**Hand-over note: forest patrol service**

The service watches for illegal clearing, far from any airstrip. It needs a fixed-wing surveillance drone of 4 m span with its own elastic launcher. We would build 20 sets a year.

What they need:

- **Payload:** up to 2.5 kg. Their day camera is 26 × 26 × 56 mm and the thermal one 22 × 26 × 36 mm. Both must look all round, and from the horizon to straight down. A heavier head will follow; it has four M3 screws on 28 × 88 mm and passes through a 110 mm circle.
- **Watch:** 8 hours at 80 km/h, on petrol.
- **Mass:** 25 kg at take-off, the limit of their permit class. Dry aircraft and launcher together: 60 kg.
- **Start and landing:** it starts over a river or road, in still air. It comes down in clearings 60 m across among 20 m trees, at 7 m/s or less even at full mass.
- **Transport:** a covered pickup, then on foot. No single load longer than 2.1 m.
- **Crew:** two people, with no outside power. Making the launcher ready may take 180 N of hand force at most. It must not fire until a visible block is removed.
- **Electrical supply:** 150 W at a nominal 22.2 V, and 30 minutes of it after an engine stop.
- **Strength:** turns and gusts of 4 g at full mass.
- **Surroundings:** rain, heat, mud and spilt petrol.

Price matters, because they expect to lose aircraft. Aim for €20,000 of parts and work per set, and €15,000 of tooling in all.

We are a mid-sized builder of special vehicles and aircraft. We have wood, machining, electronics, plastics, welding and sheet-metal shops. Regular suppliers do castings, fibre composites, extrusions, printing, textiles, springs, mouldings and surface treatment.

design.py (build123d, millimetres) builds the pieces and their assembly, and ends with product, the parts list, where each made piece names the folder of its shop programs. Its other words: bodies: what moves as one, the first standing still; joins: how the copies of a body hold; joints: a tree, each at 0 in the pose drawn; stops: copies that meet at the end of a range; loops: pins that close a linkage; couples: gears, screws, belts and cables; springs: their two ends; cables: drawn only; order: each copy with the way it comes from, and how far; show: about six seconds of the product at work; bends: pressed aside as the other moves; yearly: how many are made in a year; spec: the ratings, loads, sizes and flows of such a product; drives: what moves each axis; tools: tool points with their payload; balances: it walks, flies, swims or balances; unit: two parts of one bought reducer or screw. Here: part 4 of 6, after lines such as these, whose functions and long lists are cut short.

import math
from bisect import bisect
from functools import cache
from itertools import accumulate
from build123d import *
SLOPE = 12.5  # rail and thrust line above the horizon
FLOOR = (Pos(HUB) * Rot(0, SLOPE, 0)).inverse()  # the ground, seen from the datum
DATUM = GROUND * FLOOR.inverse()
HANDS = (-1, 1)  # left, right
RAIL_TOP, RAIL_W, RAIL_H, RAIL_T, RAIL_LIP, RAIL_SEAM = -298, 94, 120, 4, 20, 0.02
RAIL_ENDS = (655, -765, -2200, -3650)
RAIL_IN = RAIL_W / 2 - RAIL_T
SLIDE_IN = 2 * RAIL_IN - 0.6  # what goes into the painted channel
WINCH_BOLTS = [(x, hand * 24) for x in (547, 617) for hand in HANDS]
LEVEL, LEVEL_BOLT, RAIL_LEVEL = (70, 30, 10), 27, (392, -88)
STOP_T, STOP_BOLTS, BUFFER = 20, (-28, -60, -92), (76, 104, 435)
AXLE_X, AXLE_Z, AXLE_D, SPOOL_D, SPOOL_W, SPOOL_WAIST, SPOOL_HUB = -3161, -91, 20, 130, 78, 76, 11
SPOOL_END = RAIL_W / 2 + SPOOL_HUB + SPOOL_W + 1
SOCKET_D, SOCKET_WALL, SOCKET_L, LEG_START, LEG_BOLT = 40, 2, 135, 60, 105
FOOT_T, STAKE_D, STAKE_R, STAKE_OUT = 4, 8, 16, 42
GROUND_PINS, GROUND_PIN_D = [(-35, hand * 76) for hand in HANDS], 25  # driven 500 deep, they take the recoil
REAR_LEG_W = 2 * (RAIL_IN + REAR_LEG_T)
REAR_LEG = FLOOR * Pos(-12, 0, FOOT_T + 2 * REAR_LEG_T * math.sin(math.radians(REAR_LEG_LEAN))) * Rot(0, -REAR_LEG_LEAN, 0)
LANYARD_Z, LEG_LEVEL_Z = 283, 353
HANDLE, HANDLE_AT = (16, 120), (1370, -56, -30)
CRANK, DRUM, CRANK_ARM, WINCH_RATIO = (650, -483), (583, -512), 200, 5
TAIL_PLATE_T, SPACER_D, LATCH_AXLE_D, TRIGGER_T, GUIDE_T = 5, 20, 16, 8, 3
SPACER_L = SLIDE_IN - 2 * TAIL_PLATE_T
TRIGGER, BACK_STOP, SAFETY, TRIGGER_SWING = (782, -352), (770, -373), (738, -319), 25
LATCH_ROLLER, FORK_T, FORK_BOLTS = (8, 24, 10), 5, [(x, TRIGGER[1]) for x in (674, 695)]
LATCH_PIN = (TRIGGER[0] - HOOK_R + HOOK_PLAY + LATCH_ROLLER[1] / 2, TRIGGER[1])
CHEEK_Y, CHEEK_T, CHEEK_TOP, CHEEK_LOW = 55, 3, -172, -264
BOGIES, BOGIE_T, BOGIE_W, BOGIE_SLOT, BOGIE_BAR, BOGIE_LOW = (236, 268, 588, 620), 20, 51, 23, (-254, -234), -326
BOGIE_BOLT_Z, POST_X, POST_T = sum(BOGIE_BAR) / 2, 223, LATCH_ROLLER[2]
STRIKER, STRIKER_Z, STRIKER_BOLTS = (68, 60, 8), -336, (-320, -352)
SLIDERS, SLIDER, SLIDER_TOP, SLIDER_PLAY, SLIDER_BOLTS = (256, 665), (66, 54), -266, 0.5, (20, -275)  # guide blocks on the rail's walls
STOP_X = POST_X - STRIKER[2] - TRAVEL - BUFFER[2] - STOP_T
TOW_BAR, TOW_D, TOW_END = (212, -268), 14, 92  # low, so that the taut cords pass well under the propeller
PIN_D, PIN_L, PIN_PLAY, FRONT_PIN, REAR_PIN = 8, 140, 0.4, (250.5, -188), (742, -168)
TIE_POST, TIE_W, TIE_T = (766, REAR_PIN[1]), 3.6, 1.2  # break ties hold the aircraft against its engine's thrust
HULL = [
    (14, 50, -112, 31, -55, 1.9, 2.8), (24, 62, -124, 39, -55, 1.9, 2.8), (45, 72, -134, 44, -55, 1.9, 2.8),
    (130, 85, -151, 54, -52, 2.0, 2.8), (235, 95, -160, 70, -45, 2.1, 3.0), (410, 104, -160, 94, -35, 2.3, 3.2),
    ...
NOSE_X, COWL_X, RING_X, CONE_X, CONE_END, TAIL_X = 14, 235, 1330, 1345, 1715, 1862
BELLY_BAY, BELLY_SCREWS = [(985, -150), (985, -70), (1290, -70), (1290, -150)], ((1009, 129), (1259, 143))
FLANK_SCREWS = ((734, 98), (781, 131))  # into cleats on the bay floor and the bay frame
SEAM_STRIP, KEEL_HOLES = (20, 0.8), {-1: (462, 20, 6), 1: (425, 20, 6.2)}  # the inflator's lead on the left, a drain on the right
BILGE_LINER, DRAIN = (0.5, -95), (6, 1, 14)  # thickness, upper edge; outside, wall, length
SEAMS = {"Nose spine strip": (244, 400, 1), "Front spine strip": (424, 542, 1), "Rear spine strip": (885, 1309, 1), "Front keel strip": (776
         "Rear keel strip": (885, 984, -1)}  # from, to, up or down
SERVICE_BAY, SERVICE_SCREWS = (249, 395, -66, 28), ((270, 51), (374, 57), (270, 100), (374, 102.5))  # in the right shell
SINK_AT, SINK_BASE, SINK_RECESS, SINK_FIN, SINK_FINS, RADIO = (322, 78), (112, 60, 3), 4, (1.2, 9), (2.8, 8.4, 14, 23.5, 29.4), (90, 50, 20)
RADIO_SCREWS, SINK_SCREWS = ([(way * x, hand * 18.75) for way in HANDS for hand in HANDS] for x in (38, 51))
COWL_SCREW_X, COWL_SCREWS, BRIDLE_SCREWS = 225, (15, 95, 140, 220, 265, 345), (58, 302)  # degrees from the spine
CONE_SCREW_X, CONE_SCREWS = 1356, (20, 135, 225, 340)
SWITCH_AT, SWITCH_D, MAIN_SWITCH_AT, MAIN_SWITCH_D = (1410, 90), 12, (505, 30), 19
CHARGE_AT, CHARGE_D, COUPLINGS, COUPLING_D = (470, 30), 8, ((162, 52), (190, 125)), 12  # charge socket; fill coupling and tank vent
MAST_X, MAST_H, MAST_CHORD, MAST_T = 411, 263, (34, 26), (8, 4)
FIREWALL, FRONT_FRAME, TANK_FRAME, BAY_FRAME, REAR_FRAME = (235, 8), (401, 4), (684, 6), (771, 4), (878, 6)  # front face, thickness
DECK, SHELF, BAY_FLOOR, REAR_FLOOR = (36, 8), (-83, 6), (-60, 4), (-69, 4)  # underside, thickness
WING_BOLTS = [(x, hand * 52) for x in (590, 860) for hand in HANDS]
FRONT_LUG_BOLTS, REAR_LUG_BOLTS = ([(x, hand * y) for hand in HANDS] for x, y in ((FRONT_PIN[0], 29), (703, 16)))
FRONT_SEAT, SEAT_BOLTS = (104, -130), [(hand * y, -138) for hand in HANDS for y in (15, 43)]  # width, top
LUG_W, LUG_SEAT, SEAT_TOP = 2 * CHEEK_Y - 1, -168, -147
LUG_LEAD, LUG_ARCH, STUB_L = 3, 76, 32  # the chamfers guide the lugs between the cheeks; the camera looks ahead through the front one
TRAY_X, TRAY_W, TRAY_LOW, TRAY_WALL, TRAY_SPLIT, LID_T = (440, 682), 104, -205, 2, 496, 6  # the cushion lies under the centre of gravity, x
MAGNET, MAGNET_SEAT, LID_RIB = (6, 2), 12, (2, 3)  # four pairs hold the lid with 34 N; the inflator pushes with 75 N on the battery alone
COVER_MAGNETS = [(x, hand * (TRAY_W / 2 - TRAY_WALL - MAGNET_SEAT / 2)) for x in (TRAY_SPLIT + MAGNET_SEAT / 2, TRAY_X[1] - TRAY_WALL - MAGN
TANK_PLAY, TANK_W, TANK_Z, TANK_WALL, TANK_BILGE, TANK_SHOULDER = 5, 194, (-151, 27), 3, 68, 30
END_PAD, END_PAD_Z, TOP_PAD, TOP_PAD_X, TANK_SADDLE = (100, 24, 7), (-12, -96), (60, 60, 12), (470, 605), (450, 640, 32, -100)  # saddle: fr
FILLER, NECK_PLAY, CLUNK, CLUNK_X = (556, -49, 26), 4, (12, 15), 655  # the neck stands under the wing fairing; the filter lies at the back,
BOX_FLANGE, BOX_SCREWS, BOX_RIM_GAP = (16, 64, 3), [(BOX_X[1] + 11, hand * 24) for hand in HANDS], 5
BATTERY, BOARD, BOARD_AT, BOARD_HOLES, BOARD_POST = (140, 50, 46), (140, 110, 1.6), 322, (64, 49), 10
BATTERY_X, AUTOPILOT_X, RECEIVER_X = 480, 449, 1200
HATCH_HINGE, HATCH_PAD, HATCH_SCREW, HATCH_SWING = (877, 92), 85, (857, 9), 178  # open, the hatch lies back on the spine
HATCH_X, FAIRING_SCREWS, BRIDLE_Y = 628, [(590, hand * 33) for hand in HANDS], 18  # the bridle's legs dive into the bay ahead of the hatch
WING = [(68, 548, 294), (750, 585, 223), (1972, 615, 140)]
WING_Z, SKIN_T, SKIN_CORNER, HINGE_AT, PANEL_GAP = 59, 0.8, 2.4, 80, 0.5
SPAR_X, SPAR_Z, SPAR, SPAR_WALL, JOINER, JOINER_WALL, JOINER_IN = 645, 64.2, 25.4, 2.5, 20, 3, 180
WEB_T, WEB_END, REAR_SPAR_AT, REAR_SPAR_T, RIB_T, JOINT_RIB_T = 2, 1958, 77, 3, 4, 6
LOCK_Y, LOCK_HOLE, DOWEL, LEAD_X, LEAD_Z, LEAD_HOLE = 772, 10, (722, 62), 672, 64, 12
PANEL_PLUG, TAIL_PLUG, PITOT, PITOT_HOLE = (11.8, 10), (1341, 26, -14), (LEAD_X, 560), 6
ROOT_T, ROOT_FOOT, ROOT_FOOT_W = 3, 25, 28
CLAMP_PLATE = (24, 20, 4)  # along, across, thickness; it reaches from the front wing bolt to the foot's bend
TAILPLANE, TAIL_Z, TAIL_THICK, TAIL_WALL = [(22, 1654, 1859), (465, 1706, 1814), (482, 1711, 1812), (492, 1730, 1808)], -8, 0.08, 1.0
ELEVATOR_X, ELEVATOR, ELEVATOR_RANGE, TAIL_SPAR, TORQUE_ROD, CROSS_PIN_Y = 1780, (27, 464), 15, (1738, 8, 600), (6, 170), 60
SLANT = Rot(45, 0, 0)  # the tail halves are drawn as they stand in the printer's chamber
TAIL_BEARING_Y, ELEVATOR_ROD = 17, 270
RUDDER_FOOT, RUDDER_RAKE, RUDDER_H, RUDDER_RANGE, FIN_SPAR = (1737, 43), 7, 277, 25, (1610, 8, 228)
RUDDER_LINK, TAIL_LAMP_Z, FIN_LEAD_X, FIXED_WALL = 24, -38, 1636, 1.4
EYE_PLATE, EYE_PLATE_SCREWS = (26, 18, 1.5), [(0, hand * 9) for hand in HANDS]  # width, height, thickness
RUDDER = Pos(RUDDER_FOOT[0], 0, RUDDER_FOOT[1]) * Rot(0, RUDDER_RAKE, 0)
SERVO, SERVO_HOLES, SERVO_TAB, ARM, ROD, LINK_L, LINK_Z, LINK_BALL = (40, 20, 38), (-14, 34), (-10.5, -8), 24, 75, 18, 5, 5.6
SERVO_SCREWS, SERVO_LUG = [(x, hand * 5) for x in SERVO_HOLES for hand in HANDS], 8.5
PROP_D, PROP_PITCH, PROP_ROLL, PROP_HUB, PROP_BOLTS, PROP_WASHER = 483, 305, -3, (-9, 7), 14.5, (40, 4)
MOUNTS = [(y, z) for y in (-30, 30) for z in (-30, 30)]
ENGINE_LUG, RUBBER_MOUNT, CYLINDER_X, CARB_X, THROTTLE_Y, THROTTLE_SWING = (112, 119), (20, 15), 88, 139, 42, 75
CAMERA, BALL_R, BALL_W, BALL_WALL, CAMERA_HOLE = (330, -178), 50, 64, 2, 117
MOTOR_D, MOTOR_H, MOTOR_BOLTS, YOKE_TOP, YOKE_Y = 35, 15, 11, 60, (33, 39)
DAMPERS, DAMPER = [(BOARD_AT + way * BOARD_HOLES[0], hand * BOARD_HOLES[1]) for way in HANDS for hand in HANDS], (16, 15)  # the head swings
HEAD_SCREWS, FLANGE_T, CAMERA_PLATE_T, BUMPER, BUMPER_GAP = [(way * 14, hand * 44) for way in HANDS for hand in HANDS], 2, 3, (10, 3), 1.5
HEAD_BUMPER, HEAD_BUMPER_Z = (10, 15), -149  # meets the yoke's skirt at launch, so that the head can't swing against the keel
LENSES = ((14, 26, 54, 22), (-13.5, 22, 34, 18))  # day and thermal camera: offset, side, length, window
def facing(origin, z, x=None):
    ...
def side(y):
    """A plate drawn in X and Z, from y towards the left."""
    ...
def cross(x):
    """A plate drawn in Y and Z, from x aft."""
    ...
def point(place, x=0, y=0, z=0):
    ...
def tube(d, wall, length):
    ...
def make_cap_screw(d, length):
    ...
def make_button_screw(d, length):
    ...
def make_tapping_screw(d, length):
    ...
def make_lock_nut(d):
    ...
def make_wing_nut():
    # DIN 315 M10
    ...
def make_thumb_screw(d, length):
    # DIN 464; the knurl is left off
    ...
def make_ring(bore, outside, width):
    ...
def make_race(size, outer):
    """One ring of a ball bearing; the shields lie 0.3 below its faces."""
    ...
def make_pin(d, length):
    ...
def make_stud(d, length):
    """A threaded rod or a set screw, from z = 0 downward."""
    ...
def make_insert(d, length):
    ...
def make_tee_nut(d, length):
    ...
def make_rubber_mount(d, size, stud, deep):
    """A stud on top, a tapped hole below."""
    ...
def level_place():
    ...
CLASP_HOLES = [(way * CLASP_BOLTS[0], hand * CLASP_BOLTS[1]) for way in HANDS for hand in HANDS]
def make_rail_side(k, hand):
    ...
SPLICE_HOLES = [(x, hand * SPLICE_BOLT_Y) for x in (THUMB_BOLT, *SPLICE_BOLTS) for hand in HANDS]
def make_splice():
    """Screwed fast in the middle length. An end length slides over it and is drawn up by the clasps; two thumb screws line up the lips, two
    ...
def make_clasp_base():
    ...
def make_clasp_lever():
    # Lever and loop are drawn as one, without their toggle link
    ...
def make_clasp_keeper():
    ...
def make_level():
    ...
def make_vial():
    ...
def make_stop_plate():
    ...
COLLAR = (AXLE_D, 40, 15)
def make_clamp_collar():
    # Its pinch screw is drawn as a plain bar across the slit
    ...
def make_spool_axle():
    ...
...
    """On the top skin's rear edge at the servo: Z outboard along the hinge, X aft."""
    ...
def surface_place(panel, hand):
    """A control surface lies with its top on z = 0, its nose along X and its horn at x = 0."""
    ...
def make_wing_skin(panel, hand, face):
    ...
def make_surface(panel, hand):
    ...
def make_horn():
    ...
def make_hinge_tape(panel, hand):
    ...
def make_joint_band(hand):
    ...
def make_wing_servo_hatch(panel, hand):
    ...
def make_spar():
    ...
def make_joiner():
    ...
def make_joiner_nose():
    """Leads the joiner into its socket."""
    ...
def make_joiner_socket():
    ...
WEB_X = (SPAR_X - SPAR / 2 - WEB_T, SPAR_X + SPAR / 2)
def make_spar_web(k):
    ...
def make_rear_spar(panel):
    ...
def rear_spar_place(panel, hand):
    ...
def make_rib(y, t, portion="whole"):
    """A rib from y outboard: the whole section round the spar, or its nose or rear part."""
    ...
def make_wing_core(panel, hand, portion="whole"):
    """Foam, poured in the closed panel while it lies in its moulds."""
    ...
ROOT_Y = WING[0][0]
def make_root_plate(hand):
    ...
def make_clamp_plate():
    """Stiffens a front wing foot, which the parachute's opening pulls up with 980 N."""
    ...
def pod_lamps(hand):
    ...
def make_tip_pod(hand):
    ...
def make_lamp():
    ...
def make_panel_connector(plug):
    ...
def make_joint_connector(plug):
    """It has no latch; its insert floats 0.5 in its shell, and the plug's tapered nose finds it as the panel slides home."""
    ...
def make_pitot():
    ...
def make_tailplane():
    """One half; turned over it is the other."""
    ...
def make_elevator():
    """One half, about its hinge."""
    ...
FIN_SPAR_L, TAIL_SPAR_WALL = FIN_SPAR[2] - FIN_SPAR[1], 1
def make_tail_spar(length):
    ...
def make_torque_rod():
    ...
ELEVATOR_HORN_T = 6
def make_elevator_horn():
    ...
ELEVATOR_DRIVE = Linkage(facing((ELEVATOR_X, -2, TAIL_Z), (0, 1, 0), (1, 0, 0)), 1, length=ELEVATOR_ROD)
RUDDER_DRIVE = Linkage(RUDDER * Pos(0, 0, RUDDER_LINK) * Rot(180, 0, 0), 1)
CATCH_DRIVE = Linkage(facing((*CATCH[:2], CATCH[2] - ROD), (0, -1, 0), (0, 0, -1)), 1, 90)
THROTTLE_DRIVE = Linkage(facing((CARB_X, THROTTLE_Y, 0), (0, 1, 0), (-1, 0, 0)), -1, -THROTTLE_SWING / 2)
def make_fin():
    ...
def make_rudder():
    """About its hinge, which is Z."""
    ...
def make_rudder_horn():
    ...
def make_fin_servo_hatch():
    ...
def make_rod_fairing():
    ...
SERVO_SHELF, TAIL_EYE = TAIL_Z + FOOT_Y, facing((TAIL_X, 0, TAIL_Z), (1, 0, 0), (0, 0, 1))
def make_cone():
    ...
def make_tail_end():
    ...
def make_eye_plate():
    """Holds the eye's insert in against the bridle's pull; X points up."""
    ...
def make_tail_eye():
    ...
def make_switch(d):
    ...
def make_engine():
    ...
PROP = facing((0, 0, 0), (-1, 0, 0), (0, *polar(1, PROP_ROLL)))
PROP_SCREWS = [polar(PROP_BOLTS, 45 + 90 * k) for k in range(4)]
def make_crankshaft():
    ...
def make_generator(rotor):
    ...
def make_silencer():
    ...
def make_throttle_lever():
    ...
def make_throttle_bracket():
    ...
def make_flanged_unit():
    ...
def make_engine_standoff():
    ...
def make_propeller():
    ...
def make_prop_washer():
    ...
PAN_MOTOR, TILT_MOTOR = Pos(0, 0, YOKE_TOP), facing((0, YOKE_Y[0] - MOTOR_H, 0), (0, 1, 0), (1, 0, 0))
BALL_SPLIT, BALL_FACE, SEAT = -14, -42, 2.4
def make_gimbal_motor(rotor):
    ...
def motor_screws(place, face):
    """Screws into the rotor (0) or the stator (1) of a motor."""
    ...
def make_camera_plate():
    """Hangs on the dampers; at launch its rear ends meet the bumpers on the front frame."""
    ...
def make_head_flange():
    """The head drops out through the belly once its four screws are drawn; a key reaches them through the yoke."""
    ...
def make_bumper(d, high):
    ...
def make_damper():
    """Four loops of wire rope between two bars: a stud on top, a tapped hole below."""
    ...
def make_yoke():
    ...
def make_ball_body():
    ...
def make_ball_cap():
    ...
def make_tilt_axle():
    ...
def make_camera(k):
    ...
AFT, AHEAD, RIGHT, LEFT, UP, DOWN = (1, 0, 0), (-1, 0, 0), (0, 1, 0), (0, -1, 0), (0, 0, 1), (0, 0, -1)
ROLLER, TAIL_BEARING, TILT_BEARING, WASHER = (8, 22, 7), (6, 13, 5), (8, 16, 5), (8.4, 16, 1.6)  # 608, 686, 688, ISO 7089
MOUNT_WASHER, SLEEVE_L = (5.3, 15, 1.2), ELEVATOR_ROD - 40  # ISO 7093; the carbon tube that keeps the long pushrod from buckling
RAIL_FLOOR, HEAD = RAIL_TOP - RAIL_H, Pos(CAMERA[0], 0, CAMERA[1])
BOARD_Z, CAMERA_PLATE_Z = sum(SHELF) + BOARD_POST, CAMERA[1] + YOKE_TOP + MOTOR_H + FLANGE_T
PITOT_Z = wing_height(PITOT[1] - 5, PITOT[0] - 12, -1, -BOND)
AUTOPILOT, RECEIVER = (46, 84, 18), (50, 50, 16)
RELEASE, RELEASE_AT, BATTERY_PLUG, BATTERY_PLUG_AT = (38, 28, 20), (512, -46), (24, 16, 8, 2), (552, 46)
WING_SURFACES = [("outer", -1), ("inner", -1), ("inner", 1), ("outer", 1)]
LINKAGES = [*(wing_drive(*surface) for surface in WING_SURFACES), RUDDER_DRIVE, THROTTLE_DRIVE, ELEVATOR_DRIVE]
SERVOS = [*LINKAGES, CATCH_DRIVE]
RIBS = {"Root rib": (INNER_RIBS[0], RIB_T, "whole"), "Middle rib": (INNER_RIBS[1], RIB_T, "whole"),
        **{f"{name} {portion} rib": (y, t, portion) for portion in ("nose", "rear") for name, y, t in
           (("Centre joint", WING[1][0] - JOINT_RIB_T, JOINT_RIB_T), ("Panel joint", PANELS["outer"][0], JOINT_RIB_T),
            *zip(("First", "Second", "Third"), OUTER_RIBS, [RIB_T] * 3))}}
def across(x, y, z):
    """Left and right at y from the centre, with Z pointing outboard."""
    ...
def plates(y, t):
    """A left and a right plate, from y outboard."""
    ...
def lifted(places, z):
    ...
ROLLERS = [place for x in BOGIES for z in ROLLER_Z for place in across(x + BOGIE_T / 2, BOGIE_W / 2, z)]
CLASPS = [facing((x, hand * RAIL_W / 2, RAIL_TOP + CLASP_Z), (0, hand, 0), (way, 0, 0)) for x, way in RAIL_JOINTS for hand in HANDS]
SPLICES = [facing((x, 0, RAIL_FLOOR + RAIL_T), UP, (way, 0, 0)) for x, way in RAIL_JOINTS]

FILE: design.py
SPLICE_SCREWS = [[place * facing((x, y, -RAIL_T), DOWN) for place in SPLICES for x, y in rows] for rows in (SPLICE_HOLES[:2], SPLICE_HOLES[2:])]
SPRING_WAY = Vector(SPRING_RUN.X, 0, SPRING_RUN.Y).normalized()
SPRING_PLACE = facing(Vector(TRIGGER[0] + SPRING_EYE[0], 0, TRIGGER[1] + SPRING_EYE[1]) + SPRING_WAY * 6.5, SPRING_WAY)
HANDLE_PLACE = FLOOR * Pos(*HANDLE_AT[:2], HANDLE[0] / 2) * Rot(0, 0, HANDLE_AT[2])
TRIGGER_PLACE = Pos(TRIGGER[0], 0, TRIGGER[1]) * side(TRIGGER_T / 2)
LEVELS = [level_place(), REAR_LEG * facing((0, 0, LEG_LEVEL_Z), AFT, RIGHT)]
BRIDLE_LUGS = [on_skin(COWL_SCREW_X, a) for a in BRIDLE_SCREWS]
TAIL_HALVES = [Pos(0, 0, TAIL_Z) * Rot(turn, 0, 0) * SLANT.inverse() for turn in (180, 0)]
ELEVATOR_HORN = ELEVATOR_DRIVE.horn * Pos(0, 0, LINK_Z - ELEVATOR_HORN_T)
IGNITION, REGULATOR = (facing((COWL_X, 0, z), AHEAD, RIGHT) for z in (IGNITION_Z, REGULATOR_Z))
SOCKETS = [*(place * Rot(180, 0, 0) for place in across(LEAD_X, ROOT_Y - ROOT_T, LEAD_Z)), facing(TAIL_PLUG, AFT)]
SPAR_MIDDLE = Pos(SPAR_X, 0, SPAR_Z) * side(0)
CLUNK_PLACE = facing((CLUNK_X - CLUNK[1] / 2, 0, TANK_Z[0] + TANK_WALL + CLUNK[0] / 2), AFT)
DRAIN_PLACE = facing((*KEEL_HOLES[1][:2], -156.5), DOWN)
AT = {
    "Middle rail": [Pos(RAIL_ENDS[2], 0, RAIL_TOP) * Rot(0, 0, 180), Pos(RAIL_ENDS[1], 0, RAIL_TOP)],
    "Splice": SPLICES,
    "Thumb screw": SPLICE_SCREWS[0],
    "Splice screw with thread lock": SPLICE_SCREWS[1],
    "Cross bolt": [facing((x, -RAIL_W / 2, z), LEFT) for x, z in CROSS_BOLT_AT],
    "Wing nut": [facing((x, RAIL_W / 2, z), RIGHT, UP) for x, z in CROSS_BOLT_AT],
    "Clasp": CLASPS,
    "Clasp keeper": CLASPS,
    "Clasp screw": [place * Pos(*at, 2) for place in CLASPS for at in CLASP_HOLES],
    "Level": LEVELS,
    "Level screw": [place * Pos(way * LEVEL_BOLT, 0, LEVEL[2]) for place in LEVELS for way in HANDS],
    "Stop screw with thread lock": [place for z in STOP_BOLTS for place in across(STOP_X + STOP_T / 2, RAIL_W / 2, RAIL_TOP + z)],
    "Spool": across(AXLE_X, RAIL_W / 2 + 0.5, RAIL_TOP + AXLE_Z),
    "Spool washer": across(AXLE_X, SPOOL_END, RAIL_TOP + AXLE_Z),
    "Spool screw": across(AXLE_X, SPOOL_END + 2, RAIL_TOP + AXLE_Z),
    "Axle collar": across(AXLE_X, RAIL_IN - COLLAR[2], RAIL_TOP + AXLE_Z),
    "Leg socket": [leg_place(hand) for hand in HANDS],
    "Leg bolt": [leg_place(hand) * facing((SOCKET_D / 2, 0, LEG_BOLT), (1, 0, 0)) for hand in HANDS],
    "Leg nut": [leg_place(hand) * facing((-SOCKET_D / 2, 0, LEG_BOLT), (-1, 0, 0)) for hand in HANDS],
    "Front foot": [foot_place(-1), foot_place(1) * facing((0, 0, FOOT_T), DOWN, AFT)],
    "Screw anchor": [foot_place(hand) * Pos(STAKE_OUT, 0, FOOT_T) * Rot(0, 0, 140) for hand in HANDS],
    "Stake": [FLOOR * Pos(*REAR_STAKE, FOOT_T) * Rot(0, 0, -90)],

    "Ground pin": [FLOOR * Pos(*at, FOOT_T) for at in GROUND_PINS],
    "Tail plate": plates(SPACER_L / 2, TAIL_PLATE_T),
    "Spacer": [facing((x, -SPACER_L / 2, z), RIGHT) for x, z in SPACER_AT + SPLICE_SPACER_AT],
    "Spacer screw": [place for x, z in SPACER_AT + SPLICE_SPACER_AT for place in across(x, RAIL_W / 2, z)],
    "Latch axle": [facing((x, -SPACER_L / 2, z), RIGHT) for x, z in LATCH_AXLES],
    "Latch screw": [place for x, z in LATCH_AXLES for place in across(x, SLIDE_IN / 2, z)],
    "Spring bolt": across(SPRING_ANCHOR[0], REAR_LEG_W / 2, SPRING_ANCHOR[1])[:1],
    "Spring nut": across(SPRING_ANCHOR[0], REAR_LEG_W / 2, SPRING_ANCHOR[1])[1:],
    "Trigger ring": across(TRIGGER[0], GUIDE_Y - TRIGGER_RING[2], TRIGGER[1]),
    "Latch guide": plates(GUIDE_Y, GUIDE_T),
    "Latch sleeve": across(TRIGGER[0], GUIDE_Y + GUIDE_T, TRIGGER[1]),
    "Winch screw with thread lock": [Pos(x, y, RAIL_FLOOR + RAIL_T) for x, y in WINCH_BOLTS],
    "Cheek": plates(CHEEK_Y, CHEEK_T),
    "Cheek screw with thread lock": [place for x in BOGIES for place in across(x + BOGIE_T / 2, CHEEK_Y + CHEEK_T, BOGIE_BOLT_Z)],
    "Guide block": [place for x in SLIDERS for place in across(x, CHEEK_Y - SLIDER_T, SLIDER_TOP)],
    "Guide screw": [place for x, z in SLIDER_HOLES for place in across(x, CHEEK_Y + CHEEK_T, z)],
    "Guide nut": [place * Rot(180, 0, 0) for x, z in SLIDER_HOLES for place in across(x, CHEEK_Y - SLIDER_T, z)],
    "Fork": plates(POST_T / 2, FORK_T),
    "Fork bolt": [facing((x, -POST_T / 2 - FORK_T, z), LEFT) for x, z in FORK_BOLTS],
    "Fork nut": [facing((x, POST_T / 2 + FORK_T, z), RIGHT) for x, z in FORK_BOLTS],
    "Striker screw": [facing((POST_X - STRIKER[2], 0, z), AHEAD) for z in STRIKER_BOLTS],
    "Tie post": [place * Rot(180, 0, 0) for place in across(TIE_POST[0], CHEEK_Y, TIE_POST[1])],
    "Tie post nut": across(TIE_POST[0], CHEEK_Y + CHEEK_T, TIE_POST[1]),
    "Break tie": plates(CHEEK_Y + CHEEK_T + 0.6, TIE_W),
    "Bogie": [cross(x) for x in BOGIES],
    "Roller washer": ROLLERS,
    "Roller": lifted(ROLLERS, WASHER[2]),
    "Roller screw": lifted(ROLLERS, WASHER[2] + ROLLER[2]),
    "Post screw": [Pos(x + BOGIE_T / 2, 0, BOGIE_BAR[1]) for x in BOGIES],
    "Cowl screw": lifted([on_skin(COWL_SCREW_X, a) for a in COWL_SCREWS], PAD),
    "Bridle insert": lifted(BRIDLE_LUGS, -2.4),
    "Bridle lug": lifted(BRIDLE_LUGS, PAD),
    "Bridle screw": lifted(BRIDLE_LUGS, PAD + 1.5),
    "Cone screw": lifted([on_skin(CONE_SCREW_X, a) for a in CONE_SCREWS], PAD),
    "Service screw": lifted([on_skin(*at) for at in SERVICE_SCREWS], PAD),
    "Belly screw": lifted([place for at in BELLY_SCREWS for place in screw_pair(*at)], PAD),
    "Flank screw": [place for at in FLANK_SCREWS for place in screw_pair(*at)],
    "Fairing screw": [Pos(*at, sum(DECK) + 2.5) for at in FAIRING_SCREWS],
    "Fuel coupling": lifted([on_skin(*COUPLINGS[0])], PAD),
    "Tank vent": lifted([on_skin(*COUPLINGS[1])], PAD),
    "End pad": [facing((x, 0, z), way, RIGHT) for x, way in ((sum(FRONT_FRAME), AFT), (TANK_FRAME[0], AHEAD)) for z in END_PAD_Z],
    "Top pad": [facing((x, 0, DECK[0]), DOWN, AFT) for x in TOP_PAD_X],
    "Box screw": [Pos(*at, sum(DECK) + BOX_FLANGE[2]) for at in BOX_SCREWS],
    "Radio screw": [SINK * Pos(*at, SINK_BASE[2]) for at in RADIO_SCREWS],
    "Sink screw": [SINK * Pos(*at, SINK_BASE[2]) for at in SINK_SCREWS],
    "Launch pin": [facing((REAR_PIN[0], -PIN_L / 2, REAR_PIN[1]), RIGHT)],
    "Stub pin": across(FRONT_PIN[0], PIN_L / 2 - STUB_L, FRONT_PIN[1]),
    "Lug insert": [Pos(*at, SEAT_TOP) for at in REAR_LUG_BOLTS],
    "Rear lug screw": [facing((*at, LUG_SEAT), DOWN) for at in REAR_LUG_BOLTS],
    "Front lug screw": [facing((*at, LUG_SEAT), DOWN) for at in FRONT_LUG_BOLTS],
    "Seat washer": [facing((COWL_X, *at), AHEAD) for at in SEAT_BOLTS],
    "Seat screw": [facing((COWL_X - MOUNT_WASHER[2], *at), AHEAD) for at in SEAT_BOLTS],
    "Wing tee nut": [facing((x, y, DECK[0]), DOWN) for x, y in WING_BOLTS],
    "Clamp plate": [Pos(x, y, sum(DECK) + ROOT_T) for x, y in WING_BOLTS[:2]],
    "Front wing bolt": [Pos(x, y, sum(DECK) + ROOT_T + CLAMP_PLATE[2]) for x, y in WING_BOLTS[:2]],
    "Rear wing bolt": [Pos(x, y, sum(DECK) + ROOT_T) for x, y in WING_BOLTS[2:]],
    "Cover magnet": [Pos(x, y, TRAY_LOW - z) for z in (0, MAGNET[1]) for x, y in COVER_MAGNETS],
    "Hinge screw": [facing((HATCH_HINGE[0] - 1, *at), AHEAD) for at in HINGE_SCREWS],
    "Hatch screw": [Pos(HATCH_SCREW[0], hand * HATCH_SCREW[1], HATCH_PAD + 3) for hand in HANDS],
    "Damper": [Pos(x, y, SHELF[0] - DAMPER[1]) for x, y in DAMPERS],
    "Damper screw": [facing((x, y, CAMERA_PLATE_Z), DOWN) for x, y in DAMPERS],
    "Head screw": [facing((CAMERA[0] + x, y, CAMERA_PLATE_Z - FLANGE_T), DOWN) for x, y in HEAD_SCREWS],
    "Bumper": [facing((FRONT_FRAME[0], hand * BOARD_HOLES[1], CAMERA_PLATE_Z + CAMERA_PLATE_T / 2), AFT) for hand in HANDS],
    "Board post": [Pos(x, y, sum(SHELF)) for x, y in DAMPERS],
    "Board screw": [Pos(x, y, BOARD_Z + BOARD[2]) for x, y in DAMPERS],
    "Servo": [drive.case for drive in SERVOS],
    "Servo arm": [drive.arm for drive in SERVOS],
    "Servo screw": [*(place for drive in LINKAGES for place in drive.screws), *(CATCH_DRIVE.case * facing((*at, SERVO_TAB[0]), DOWN) for at in SERVO_SCREWS)],
    "Servo foot": [ELEVATOR_DRIVE.case],
    "Ball link": [place for drive in LINKAGES for place in drive.links],
    "Link screw": [place for drive in LINKAGES for place in drive.pins],
    "Pushrod": [drive.rod * Rot(180, 0, 0) for drive in LINKAGES[:-1]],
    "Catch pin": [CATCH_DRIVE.arm * facing((0, ARM, LINK_Z - 3), (0, 0, -1))],
    "Horn": [surface_place(*surface) * Plane.YZ.location for surface in WING_SURFACES],
    "Joiner": across(SPAR_X, WING[1][0] - JOINER_IN, SPAR_Z),
    "Joiner nose": across(SPAR_X, WING[1][0] + JOINER_IN, SPAR_Z),
    "Joiner socket": across(SPAR_X, PANELS["outer"][0], SPAR_Z),
    "Lock screw": [Pos(SPAR_X, hand * LOCK_Y, SPAR_Z + SPAR / 2) for hand in HANDS],
    "Wing dowel": across(DOWEL[0], WING[1][0] - 12, DOWEL[1]),
    "Panel socket": SOCKETS,
    "Panel plug": lifted(SOCKETS, PANEL_GAP),
    "Joint socket": across(LEAD_X, WING[1][0], LEAD_Z),
    "Joint plug": across(LEAD_X, PANELS["outer"][0], LEAD_Z),
    "Front web": [facing((WEB_X[0] + WEB_T, 0, 0), AHEAD, LEFT), cross(WEB_X[0])],
    "Rear web": [facing((WEB_X[1] + WEB_T, 0, 0), AHEAD, LEFT), cross(WEB_X[1])],
    "Inner rear spar": [rear_spar_place("inner", hand) for hand in HANDS],
    "Outer rear spar": [rear_spar_place("outer", hand) for hand in HANDS],
    **{name: plates(y, t) for name, (y, t, _) in RIBS.items()},
    "Lamp": [*pod_lamps(-1), *pod_lamps(1), facing((TAIL_X, 0, TAIL_LAMP_Z), AFT)],
    "Tailplane": TAIL_HALVES,
    "Elevator": [Pos(ELEVATOR_X, 0, 0) * place for place in TAIL_HALVES],
    "Tail bearing": across(ELEVATOR_X, TAIL_BEARING_Y, TAIL_Z),
    "Plate screw": [TAIL_EYE * Pos(*at, EYE_PLATE[2]) for at in EYE_PLATE_SCREWS],
    "Cross pin": [Pos(ELEVATOR_X, hand * CROSS_PIN_Y, TAIL_Z - 5) for hand in HANDS],
    "Tip pin": across(ELEVATOR_X, ELEVATOR[1] - 11, TAIL_Z),
    "Set screw": [ELEVATOR_HORN * facing((8, 0, ELEVATOR_HORN_T / 2), (1, 0, 0))],
    "Rudder pin": lifted([RUDDER], -11) + lifted([RUDDER], RUDDER_H - 12),
    "Engine mount": [facing((COWL_X, y, z), AHEAD) for y, z in MOUNTS],
    "Mount washer": [facing((sum(FIREWALL), y, z), AFT) for y, z in MOUNTS],
    "Mount screw": [facing((sum(FIREWALL) + MOUNT_WASHER[2], y, z), AFT) for y, z in MOUNTS],
    "Standoff": [facing((COWL_X - RUBBER_MOUNT[1], y, z), AHEAD) for y, z in MOUNTS],
    "Engine screw": [facing((ENGINE_LUG[0], y, z), AHEAD) for y, z in MOUNTS],
    "Firewall screw": [facing((COWL_X - t, y, z), AHEAD) for places, t in ((UNIT_SCREWS, 2), (BRACKET_SCREWS, 3)) for y, z in places],
    "Hub screw": [PROP * Pos(*p, PROP_WASHER[1] - PROP_HUB[0]) for p in PROP_SCREWS],
    "Gimbal motor": [HEAD * PAN_MOTOR, HEAD * TILT_MOTOR],
    "Motor screw": [HEAD * place for place in (*lifted(motor_screws(PAN_MOTOR, 1), FLANGE_T - SEAT), *motor_screws(PAN_MOTOR, 0), *motor_screws(TILT_MOTOR, 1),
                    *motor_screws(TILT_MOTOR, 0))],
}
CRANK_PLACE = Pos(CRANK[0], 0, CRANK[1]) * Rot(0, -SLOPE, 0) * side(0)
TILT_BEARING_PLACE = HEAD * facing((0, -YOKE_Y[0] - 1, 0), LEFT)


def copies(name, piece):
    return [DATUM * place * piece for place in AT[name]]


if __name__ == "__main__":
    assembly = Compound(children=[
        DATUM * Pos(RAIL_ENDS[0], 0, RAIL_TOP) * make_rail_side(0, -1),  # Rear rail left-1
        DATUM * Pos(RAIL_ENDS[0], 0, RAIL_TOP) * make_rail_side(0, 1),  # Rear rail right-1
        *copies("Middle rail", make_rail_side(1, 1)),  # Middle rail
        DATUM * Pos(RAIL_ENDS[2], 0, RAIL_TOP) * make_rail_side(2, -1),  # Front rail left-1
        DATUM * Pos(RAIL_ENDS[2], 0, RAIL_TOP) * make_rail_side(2, 1),  # Front rail right-1
        *copies("Splice", make_splice()),  # Splice
        *copies("Splice screw with thread lock", make_button_screw(6, 10)),  # Splice screw with thread lock
        *copies("Thumb screw", make_thumb_screw(6, 10)),  # Thumb screw
        *copies("Cross bolt", make_cap_screw(10, 110)),  # Cross bolt
        *copies("Wing nut", make_wing_nut()),  # Wing nut
        *copies("Clasp", make_clasp_base()),  # Clasp
        *copies("Clasp", make_clasp_lever()),  # Clasp lever
        *copies("Clasp keeper", make_clasp_keeper()),  # Clasp keeper
        *copies("Clasp screw", make_button_screw(4, 6)),  # Clasp screw
        *copies("Level", make_level()),  # Level
        *copies("Level", make_vial()),  # Vial
        *copies("Level screw", make_button_screw(4, 14)),  # Level screw
        DATUM * Pos(0, 0, RAIL_TOP) * cross(STOP_X) * make_stop_plate(),  # Stop plate-1
        DATUM * Pos(0, 0, RAIL_FLOOR + RAIL_T + BUFFER[1] / 2) * cross(STOP_X + STOP_T) * make_box(*BUFFER, 8),  # Buffer-1
        *copies("Stop screw with thread lock", make_button_screw(8, 20)),  # Stop screw with thread lock
        DATUM * facing((AXLE_X, -SPOOL_END, RAIL_TOP + AXLE_Z), RIGHT) * make_spool_axle(),  # Spool axle-1
        *copies("Axle collar", make_clamp_collar()),  # Axle collar
        *copies("Spool", make_spool()),  # Spool
        *copies("Spool washer", make_ring(8.4, 24, 2)),  # Spool washer
        *copies("Spool screw", make_button_screw(8, 16)),  # Spool screw
        *copies("Leg socket", make_leg_socket()),  # Leg socket
        DATUM * leg_place(-1) * make_front_leg(-1),  # Front leg left-1
        DATUM * leg_place(1) * make_front_leg(1),  # Front leg right-1
        *copies("Leg bolt", make_cap_screw(6, 50)),  # Leg bolt
        *copies("Leg nut", make_lock_nut(6)),  # Leg nut
        *copies("Front foot", make_front_foot()),  # Front foot
        DATUM * REAR_LEG * make_rear_leg(-1),  # Rear leg left-1
        DATUM * REAR_LEG * make_rear_leg(1),  # Rear leg right-1
        DATUM * FLOOR * make_rear_foot(),  # Rear foot-1
        *copies("Stake", make_stake()),  # Stake
        *copies("Screw anchor", make_stake(collar=True)),  # Screw anchor
        *copies("Ground pin", make_ground_pin()),  # Ground pin
        *copies("Tail plate", make_tail_plate()),  # Tail plate
        *copies("Spacer", make_spacer()),  # Spacer
        *copies("Spacer screw", make_button_screw(10, 25)),  # Spacer screw
        *copies("Latch axle", make_latch_axle()),  # Latch axle
        *copies("Latch screw", make_button_screw(8, 20)),  # Latch screw
        *copies("Latch guide", make_latch_guide()),  # Latch guide
        *copies("Latch sleeve", make_latch_sleeve()),  # Latch sleeve
        *copies("Trigger ring", make_trigger_ring()),  # Trigger ring
        DATUM * TRIGGER_PLACE * make_trigger(),  # Trigger-1
        DATUM * TRIGGER_PLACE * make_ring(*TRIGGER_BUSH),  # Trigger bush-1
        DATUM * SPRING_PLACE * make_trigger_spring(),  # Trigger spring-1
        *copies("Spring bolt", make_cap_screw(5, 110)),  # Spring bolt
        *copies("Spring nut", make_lock_nut(5)),  # Spring nut
        DATUM * HANDLE_PLACE * make_handle(),  # Lanyard handle-1
        DATUM * facing((SAFETY[0], -SLIDE_IN / 2, SAFETY[1]), LEFT, AFT) * make_safety_pin(),  # Safety pin-1
        DATUM * make_winch_frame(),  # Winch frame-1
        DATUM * Pos(DRUM[0], 0, DRUM[1]) * side(0) * make_winch_drum(),  # Winch drum-1
        DATUM * CRANK_PLACE * make_winch_crank(),  # Winch crank-1
        DATUM * CRANK_PLACE * Pos(0, -CRANK_ARM, 0) * make_winch_grip(),  # Winch grip-1
        *copies("Winch screw with thread lock", make_button_screw(8, 12)),  # Winch screw with thread lock
        *copies("Cheek", make_cheek()),  # Cheek
        *copies("Cheek screw with thread lock", make_button_screw(6, 16)),  # Cheek screw with thread lock
        *copies("Guide block", make_slider()),  # Guide block
        *copies("Guide screw", make_button_screw(5, 20)),  # Guide screw
        *copies("Guide nut", make_lock_nut(5)),  # Guide nut
        *copies("Tie post", make_button_screw(5, 12)),  # Tie post
        *copies("Tie post nut", make_lock_nut(5)),  # Tie post nut
        *copies("Break tie", make_break_tie()),  # Break tie
        *copies("Bogie", make_bogie()),  # Bogie
        *copies("Roller washer", make_ring(*WASHER)),  # Roller washer
        *copies("Roller", make_race(ROLLER, False)),  # Roller inner ring
        *copies("Roller", make_race(ROLLER, True)),  # Roller outer ring
        *copies("Roller screw", make_button_screw(8, 20)),  # Roller screw
        DATUM * side(POST_T / 2) * make_latch_post(),  # Latch post-1
        *copies("Post screw", make_button_screw(6, 35)),  # Post screw
        DATUM * cross(POST_X - STRIKER[2]) * make_striker(),  # Striker-1
        *copies("Striker screw", make_button_screw(6, 20)),  # Striker screw
        *copies("Fork", make_fork()),  # Fork
        *copies("Fork bolt", make_cap_screw(6, 30)),  # Fork bolt
        *copies("Fork nut", make_lock_nut(6)),  # Fork nut
        DATUM * facing((LATCH_PIN[0], -POST_T / 2 - FORK_T, LATCH_PIN[1]), RIGHT) * make_pin(LATCH_ROLLER[0], POST_T + 2 * FORK_T),  # Latch pin-1
        DATUM * facing((LATCH_PIN[0], -POST_T / 2, LATCH_PIN[1]), RIGHT) * make_latch_roller(False),  # Latch roller inner ring-1
        DATUM * facing((LATCH_PIN[0], -POST_T / 2, LATCH_PIN[1]), RIGHT) * make_latch_roller(True),  # Latch roller outer ring-1
        DATUM * facing((TOW_BAR[0], 0, TOW_BAR[1]), RIGHT) * make_tow_bar(),  # Tow bar-1

        DATUM * make_shell(-1),  # Fuselage shell left-1
        DATUM * make_shell(1),  # Fuselage shell right-1
        DATUM * cross(FIREWALL[0]) * make_firewall(),  # Firewall-1
        DATUM * cross(FRONT_FRAME[0]) * make_front_frame(),  # Front frame-1
        DATUM * cross(TANK_FRAME[0]) * make_tank_frame(),  # Tank frame-1
        DATUM * cross(REAR_FRAME[0]) * make_rear_frame(),  # Rear frame-1
        DATUM * Pos(0, 0, SHELF[0]) * make_shelf(),  # Shelf-1
        DATUM * Pos(0, 0, DECK[0]) * make_deck(),  # Deck-1
        DATUM * Pos(0, 0, BAY_FLOOR[0]) * make_bay_floor(),  # Bay floor-1
        DATUM * Pos(0, 0, REAR_FLOOR[0]) * make_rear_floor(),  # Rear floor-1
        DATUM * cross(BAY_FRAME[0]) * make_bay_frame(),  # Bay frame-1
        DATUM * Pos(0, 0, sum(DECK)) * cross(BATTERY_END) * make_battery_stop(),  # Battery stop-1
        DATUM * make_longeron(-1),  # Longeron left-1
        DATUM * make_longeron(1),  # Longeron right-1
        DATUM * make_floor_cleat(-1),  # Floor cleat left-1
        DATUM * make_floor_cleat(1),  # Floor cleat right-1
        DATUM * make_frame_cleat(-1),  # Frame cleat left-1
        DATUM * make_frame_cleat(1),  # Frame cleat right-1
        DATUM * make_cover_cleat(0, -1),  # Front cover cleat left-1
        DATUM * make_cover_cleat(0, 1),  # Front cover cleat right-1
        DATUM * make_cover_cleat(1, -1),  # Rear cover cleat left-1
        DATUM * make_cover_cleat(1, 1),  # Rear cover cleat right-1
        *copies("Flank screw", make_tapping_screw(2.9, 9.5)),  # Flank screw
        DATUM * make_seam_strip(*SEAMS["Nose spine strip"]),  # Nose spine strip-1
        DATUM * make_seam_strip(*SEAMS["Front spine strip"]),  # Front spine strip-1
        DATUM * make_seam_strip(*SEAMS["Rear spine strip"]),  # Rear spine strip-1
        DATUM * make_seam_strip(*SEAMS["Front keel strip"]),  # Front keel strip-1
        DATUM * make_seam_strip(*SEAMS["Rear keel strip"]),  # Rear keel strip-1
        DATUM * make_service_frame(),  # Service frame-1
        DATUM * make_service_cover(),  # Service cover-1
        *copies("Service screw", make_tapping_screw(2.9, 9.5)),  # Service screw
        DATUM * on_skin(*MAIN_SWITCH_AT) * make_switch(MAIN_SWITCH_D),  # Main switch-1
        DATUM * on_skin(*CHARGE_AT) * make_charge_socket(),  # Charge socket-1
        DATUM * make_nose_ring(),  # Nose ring-1
        DATUM * make_cowl(),  # Cowl-1
        *copies("Cowl screw", make_tapping_screw(2.9, 9.5)),  # Cowl screw
        *copies("Fuel coupling", make_coupling()),  # Fuel coupling
        *copies("Tank vent", make_tank_vent()),  # Tank vent
        *copies("Bridle insert", make_insert(5, 7)),  # Bridle insert
        *copies("Bridle lug", make_bridle_lug()),  # Bridle lug
        *copies("Bridle screw", make_button_screw(5, 12)),  # Bridle screw
        DATUM * make_tail_ring(),  # Tail ring-1
        DATUM * make_riser_clip(),  # Riser clip-1
        DATUM * make_mast_foot(),  # Mast foot-1
        DATUM * Pos(MAST_X, 0, blend(HULL, MAST_X)[3] + 5) * make_mast(),  # Antenna mast-1
        DATUM * cross(FRONT_LUG_X) * make_front_lug(),  # Front launch lug-1
        DATUM * make_rear_lug(),  # Rear launch lug-1
        DATUM * cross(FRONT_LUG_X) * make_front_seat(),  # Front lug seat-1
        *copies("Seat washer", make_ring(*MOUNT_WASHER)),  # Seat washer
        *copies("Seat screw", make_button_screw(5, 20)),  # Seat screw
        DATUM * make_rear_seat(),  # Rear lug seat-1
        *copies("Launch pin", make_pin(PIN_D, PIN_L)),  # Launch pin
        *copies("Stub pin", make_pin(PIN_D, STUB_L)),  # Stub pin
        *copies("Lug insert", make_insert(5, 7)),  # Lug insert
        *copies("Front lug screw", make_cap_screw(5, 25)),  # Front lug screw
        *copies("Rear lug screw", make_cap_screw(5, 20)),  # Rear lug screw
        DATUM * make_tank(),  # Fuel tank-1
        DATUM * Pos(*FILLER[:2], FILLER_TOP) * make_tank_cap(),  # Tank stopper-1
        DATUM * CLUNK_PLACE * make_pin(*CLUNK),  # Clunk filter-1
        *copies("End pad", make_box(*END_PAD)),  # End pad
        *copies("Top pad", make_box(*TOP_PAD)),  # Top pad
        DATUM * make_tank_saddle(-1),  # Tank saddle left-1
        DATUM * make_tank_saddle(1),  # Tank saddle right-1
        DATUM * make_bilge_liner(),  # Bilge liner-1
        DATUM * DRAIN_PLACE * tube(*DRAIN),  # Drain spout-1
        DATUM * make_parachute(),  # Parachute-1
        DATUM * make_parachute_box(),  # Parachute box-1
        *copies("Box screw", make_tapping_screw(2.9, 9.5)),  # Box screw
        DATUM * make_ejector(),  # Ejector-1
        DATUM * EJECTOR_AT * make_ejector_spring(),  # Ejector spring-1
        DATUM * make_spring_seat(),  # Spring seat-1
        DATUM * SPAR_MIDDLE * make_thimble(),  # Thimble-1
        DATUM * SPAR_MIDDLE * make_strop(),  # Strop-1
        DATUM * make_wing_fairing(),  # Wing fairing-1
        *copies("Fairing screw", make_tapping_screw(2.9, 9.5)),  # Fairing screw
        DATUM * make_catch_bracket(),  # Catch bracket-1
        DATUM * Pos(*RELEASE_AT, sum(DECK)) * make_box(*RELEASE),  # Release unit-1

        DATUM * make_hatch(),  # Parachute hatch-1
        DATUM * make_hinge_leaf(False),  # Hinge fixed leaf-1
        DATUM * make_hinge_leaf(True),  # Hinge moving leaf-1
        *copies("Hinge screw", make_tapping_screw(2.9, 9.5)),  # Hinge screw
        *copies("Hatch screw", make_cap_screw(3, 6)),  # Hatch screw
        *copies("Catch pin", make_cap_screw(3, 10)),  # Catch pin
        DATUM * make_cushion(),  # Landing cushion-1
        DATUM * facing((TRAY_SPLIT - TRAY_WALL, 0, BLOWER_Z), AHEAD, RIGHT) * make_blower(),  # Cushion inflator-1
        DATUM * make_cushion_tray(),  # Cushion tray-1
        DATUM * make_cushion_lid(),  # Cushion lid-1
        DATUM * make_belly_cover(),  # Belly cover-1
        *copies("Belly screw", make_tapping_screw(2.9, 9.5)),  # Belly screw
        *copies("Cover magnet", make_pin(*MAGNET)),  # Cover magnet
        DATUM * Pos(BATTERY_X + BATTERY[0] / 2, 0, sum(DECK)) * make_box(*BATTERY),  # Battery-1
        DATUM * Pos(*BATTERY_PLUG_AT, sum(DECK)) * make_box(*BATTERY_PLUG),  # Battery plug-1
        DATUM * Pos(STRAP_X, 0, sum(DECK)) * make_battery_strap(),  # Battery strap-1
        DATUM * Pos(AUTOPILOT_X, 0, sum(DECK)) * make_box(*AUTOPILOT),  # Autopilot-1
        DATUM * SINK * make_radio(),  # Radio-1
        DATUM * SINK * make_heat_sink(),  # Heat sink-1
        *copies("Radio screw", make_button_screw(3, 8)),  # Radio screw
        *copies("Sink screw", make_tapping_screw(2.9, 9.5)),  # Sink screw
        DATUM * Pos(RECEIVER_X, 0, sum(REAR_FLOOR)) * make_box(*RECEIVER),  # Satellite receiver-1
        DATUM * Pos(BOARD_AT, 0, BOARD_Z) * make_power_board(),  # Power board-1
        *copies("Board post", make_board_post()),  # Board post
        *copies("Board screw", make_thumb_screw(3, 6)),  # Board screw

        DATUM * make_engine(),  # Engine-1
        DATUM * PROP * make_crankshaft(),  # Crankshaft-1
        DATUM * cross(0) * make_generator(False),  # Generator stator-1
        DATUM * cross(0) * make_generator(True),  # Generator rotor-1
        DATUM * make_silencer(),  # Silencer-1
        DATUM * THROTTLE_DRIVE.horn * make_throttle_lever(),  # Throttle lever-1
        DATUM * make_throttle_bracket(),  # Throttle bracket-1
        DATUM * IGNITION * make_flanged_unit(),  # Ignition unit-1
        DATUM * REGULATOR * make_flanged_unit(),  # Generator regulator-1
        *copies("Firewall screw", make_tapping_screw(2.9, 9.5)),  # Firewall screw
        *copies("Engine mount", make_rubber_mount(5, RUBBER_MOUNT, 10, 7.5)),  # Engine mount
        *copies("Mount washer", make_ring(*MOUNT_WASHER)),  # Mount washer
        *copies("Mount screw", make_button_screw(5, 16)),  # Mount screw
        *copies("Standoff", make_engine_standoff()),  # Standoff
        *copies("Engine screw", make_cap_screw(5, 16)),  # Engine screw
        DATUM * PROP * make_propeller(),  # Propeller-1
        DATUM * PROP * Pos(0, 0, -PROP_HUB[0]) * make_prop_washer(),  # Hub washer-1
        *copies("Hub screw", make_cap_screw(5, 30)),  # Hub screw

        *copies("Damper", make_damper()),  # Damper
        *copies("Damper screw", make_button_screw(3, 6)),  # Damper screw
        DATUM * Pos(0, 0, CAMERA_PLATE_Z) * make_camera_plate(),  # Camera plate-1
        DATUM * Pos(CAMERA[0], 0, CAMERA_PLATE_Z - FLANGE_T) * make_head_flange(),  # Head flange-1
        *copies("Head screw", make_button_screw(3, 6)),  # Head screw
        *copies("Bumper", make_bumper(*BUMPER)),  # Bumper
        DATUM * facing((FRONT_FRAME[0], 0, HEAD_BUMPER_Z), AFT) * make_bumper(*HEAD_BUMPER),  # Head bumper-1
        *copies("Gimbal motor", make_gimbal_motor(False)),  # Gimbal stator
        *copies("Gimbal motor", make_gimbal_motor(True)),  # Gimbal rotor
        *copies("Motor screw", make_cap_screw(2.5, 6)),  # Motor screw
        DATUM * HEAD * make_yoke(),  # Yoke-1
        DATUM * HEAD * make_ball_body(),  # Camera ball-1
        DATUM * HEAD * make_ball_cap(),  # Ball cap-1
        DATUM * TILT_BEARING_PLACE * Pos(0, 0, -10) * make_tilt_axle(),  # Tilt axle-1
        DATUM * TILT_BEARING_PLACE * make_race(TILT_BEARING, False),  # Tilt bearing inner ring-1
        DATUM * TILT_BEARING_PLACE * make_race(TILT_BEARING, True),  # Tilt bearing outer ring-1
        DATUM * HEAD * Pos(LENSES[0][0], 0, BALL_FACE + 2) * make_camera(0),  # Day camera-1
        DATUM * HEAD * Pos(LENSES[1][0], 0, BALL_FACE + 2) * make_camera(1),  # Thermal camera-1
        DATUM * HEAD * Pos(LENSES[0][0], 0, BALL_FACE) * make_pin(LENSES[0][3], 2),  # Day window-1
        DATUM * HEAD * Pos(LENSES[1][0], 0, BALL_FACE) * make_pin(LENSES[1][3], 2),  # Thermal window-1

        DATUM * facing((SPAR_X, -WING[1][0], SPAR_Z), RIGHT, AFT) * make_spar(),  # Main spar-1
        DATUM * make_root_plate(-1),  # Root plate left-1
        DATUM * make_root_plate(1),  # Root plate right-1
        *copies("Wing tee nut", make_tee_nut(6, 7.5)),  # Wing tee nut
        *copies("Clamp plate", make_clamp_plate()),  # Clamp plate
        *copies("Front wing bolt", make_button_screw(6, 16)),  # Front wing bolt
        *copies("Rear wing bolt", make_button_screw(6, 12)),  # Rear wing bolt
        DATUM * make_wing_skin("inner", -1, 1),  # Inner top skin left-1
        DATUM * make_wing_skin("inner", 1, 1),  # Inner top skin right-1
        DATUM * make_wing_skin("inner", -1, -1),  # Inner bottom skin left-1
        DATUM * make_wing_skin("inner", 1, -1),  # Inner bottom skin right-1
        DATUM * make_wing_skin("outer", -1, 1),  # Outer top skin left-1
        DATUM * make_wing_skin("outer", 1, 1),  # Outer top skin right-1
        DATUM * make_wing_skin("outer", -1, -1),  # Outer bottom skin left-1
        DATUM * make_wing_skin("outer", 1, -1),  # Outer bottom skin right-1
        *copies("Root rib", make_rib(*RIBS["Root rib"])),  # Root rib
        *copies("Middle rib", make_rib(*RIBS["Middle rib"])),  # Middle rib
        *copies("Centre joint nose rib", make_rib(*RIBS["Centre joint nose rib"])),  # Centre joint nose rib
        *copies("Centre joint rear rib", make_rib(*RIBS["Centre joint rear rib"])),  # Centre joint rear rib
        *copies("Panel joint nose rib", make_rib(*RIBS["Panel joint nose rib"])),  # Panel joint nose rib
        *copies("Panel joint rear rib", make_rib(*RIBS["Panel joint rear rib"])),  # Panel joint rear rib
        *copies("First nose rib", make_rib(*RIBS["First nose rib"])),  # First nose rib
        *copies("First rear rib", make_rib(*RIBS["First rear rib"])),  # First rear rib
        *copies("Second nose rib", make_rib(*RIBS["Second nose rib"])),  # Second nose rib
        *copies("Second rear rib", make_rib(*RIBS["Second rear rib"])),  # Second rear rib
        *copies("Third nose rib", make_rib(*RIBS["Third nose rib"])),  # Third nose rib
        *copies("Third rear rib", make_rib(*RIBS["Third rear rib"])),  # Third rear rib
        *copies("Inner rear spar", make_rear_spar("inner")),  # Inner rear spar
        *copies("Outer rear spar", make_rear_spar("outer")),  # Outer rear spar
        *copies("Front web", make_spar_web(0)),  # Front web
        *copies("Rear web", make_spar_web(1)),  # Rear web
        DATUM * make_wing_core("inner", -1),  # Inner core left-1
        DATUM * make_wing_core("inner", 1),  # Inner core right-1
        DATUM * make_wing_core("outer", -1, "nose"),  # Nose core left-1
        DATUM * make_wing_core("outer", 1, "nose"),  # Nose core right-1
        DATUM * make_wing_core("outer", -1, "rear"),  # Rear core left-1
        DATUM * make_wing_core("outer", 1, "rear"),  # Rear core right-1
        *copies("Joiner", make_joiner()),  # Joiner
        *copies("Joiner nose", make_joiner_nose()),  # Joiner nose
        *copies("Joiner socket", make_joiner_socket()),  # Joiner socket
        *copies("Wing dowel", make_pin(8, 24)),  # Wing dowel
        *copies("Panel socket", make_panel_connector(False)),  # Panel socket
        *copies("Panel plug", make_panel_connector(True)),  # Panel plug
        *copies("Joint socket", make_joint_connector(False)),  # Joint socket
        *copies("Joint plug", make_joint_connector(True)),  # Joint plug
        *copies("Lock screw", make_cap_screw(5, 25)),  # Lock screw
        DATUM * make_joint_band(-1),  # Joint band left-1
        DATUM * make_joint_band(1),  # Joint band right-1
        DATUM * make_tip_pod(-1),  # Tip pod left-1
        DATUM * make_tip_pod(1),  # Tip pod right-1
        *copies("Lamp", make_lamp()),  # Lamp
        DATUM * Pos(*PITOT, PITOT_Z) * make_pitot(),  # Pitot probe-1
        DATUM * surface_place("outer", -1) * make_surface("outer", -1),  # Aileron left-1
        DATUM * surface_place("outer", 1) * make_surface("outer", 1),  # Aileron right-1
        DATUM * surface_place("inner", -1) * make_surface("inner", -1),  # Flap left-1
        DATUM * surface_place("inner", 1) * make_surface("inner", 1),  # Flap right-1
        DATUM * hinge_frame("outer", -1) * make_hinge_tape("outer", -1),  # Aileron hinge tape left-1
        DATUM * hinge_frame("outer", 1) * make_hinge_tape("outer", 1),  # Aileron hinge tape right-1
        DATUM * hinge_frame("inner", -1) * make_hinge_tape("inner", -1),  # Flap hinge tape left-1
        DATUM * hinge_frame("inner", 1) * make_hinge_tape("inner", 1),  # Flap hinge tape right-1
        DATUM * make_wing_servo_hatch("outer", -1),  # Aileron servo hatch left-1
        DATUM * make_wing_servo_hatch("outer", 1),  # Aileron servo hatch right-1
        DATUM * make_wing_servo_hatch("inner", -1),  # Flap servo hatch left-1
        DATUM * make_wing_servo_hatch("inner", 1),  # Flap servo hatch right-1
        *copies("Horn", make_horn()),  # Horn

        DATUM * make_cone(),  # Tail cone-1
        *copies("Cone screw", make_tapping_screw(2.9, 9.5)),  # Cone screw
        DATUM * on_skin(*SWITCH_AT) * Pos(0, 0, PAD) * make_switch(SWITCH_D),  # Ignition stop switch-1
        DATUM * make_tail_end(),  # Tail end-1
        DATUM * TAIL_EYE * make_insert(4, 8),  # Eye insert-1
        DATUM * TAIL_EYE * make_eye_plate(),  # Eye plate-1
        *copies("Plate screw", make_tapping_screw(2.9, 9.5)),  # Plate screw
        DATUM * TAIL_EYE * Pos(0, 0, EYE_PLATE[2]) * make_tail_eye(),  # Tail eye-1
        DATUM * facing((TAIL_SPAR[0], -TAIL_SPAR[2] / 2, TAIL_Z), RIGHT) * make_tail_spar(TAIL_SPAR[2]),  # Tail spar-1
        *copies("Tailplane", make_tailplane()),  # Tailplane
        *copies("Elevator", make_elevator()),  # Elevator
        DATUM * facing((ELEVATOR_X, 0, TAIL_Z), RIGHT, AFT) * make_torque_rod(),  # Torque rod-1
        *copies("Tail bearing", make_race(TAIL_BEARING, False)),  # Tail bearing inner ring
        *copies("Tail bearing", make_race(TAIL_BEARING, True)),  # Tail bearing outer ring
        *copies("Cross pin", make_pin(2, 10)),  # Cross pin
        *copies("Tip pin", make_pin(2, 30)),  # Tip pin
        DATUM * ELEVATOR_HORN * make_elevator_horn(),  # Elevator horn-1
        *copies("Set screw", make_stud(3, 6)),  # Set screw
        DATUM * Pos(FIN_SPAR[0], 0, FIN_SPAR[1]) * make_tail_spar(FIN_SPAR_L),  # Fin spar-1
        DATUM * make_fin(),  # Fin-1
        DATUM * RUDDER * make_rudder(),  # Rudder-1
        *copies("Rudder pin", make_pin(3, 24)),  # Rudder pin
        DATUM * RUDDER_DRIVE.horn * Pos(0, 0, LINK_Z - HORN_T) * make_rudder_horn(),  # Rudder horn-1
        DATUM * make_fin_servo_hatch(),  # Rudder servo hatch-1
        DATUM * make_rod_fairing(),  # Rod fairing-1

        *copies("Servo", make_servo_case()),  # Servo
        *copies("Servo arm", make_servo_arm()),  # Servo arm
        *copies("Servo screw", make_tapping_screw(2.9, 9.5)),  # Servo screw
        *copies("Servo foot", make_servo_foot(1)),  # Servo foot
        *copies("Ball link", make_ball_link()),  # Ball link
        *copies("Ball link", make_link_ball()),  # Link ball
        *copies("Link screw", make_cap_screw(3, 8)),  # Link screw
        *copies("Pushrod", make_stud(3, ROD - 20)),  # Pushrod
        DATUM * ELEVATOR_DRIVE.rod * Rot(180, 0, 0) * make_stud(3, ELEVATOR_ROD - 20),  # Elevator pushrod-1
        DATUM * ELEVATOR_DRIVE.rod * Pos(0, 0, 10) * make_ring(3.1, 5, SLEEVE_L),  # Pushrod sleeve-1
    ])


# ---------------------------------------------------------------- the product

def spot(at):
    """A point of the datum, on the ground's axes."""
    return [round(v, 3) for v in point(DATUM, *at)]


def toward(way):
    return [round(v, 6) for v in point(DATUM, *way) - point(DATUM)]


def axis_of(place):
    return point(place, z=1) - point(place)


def named(name, *numbers):
    """The copies of a piece with these numbers, or all of them."""
    return [f"{name}-{n}" for n in numbers or range(1, len(AT.get(name, [0])) + 1)]


def each(*names):
    return [copy for name in names for copy in ([name] if name[-1].isdigit() or name[0] == "@" else named(name))]


def put(way, travel, *names, **words):
    return [{"put": each(*names), "from": toward(way), "travel": travel, **words}]


def lead(path, *names):
    return [{"put": each(*names), "path": [toward(move) for move in path]}]


def in_place(how, *names):
    return [{"put": each(*names), "in_place": how}]
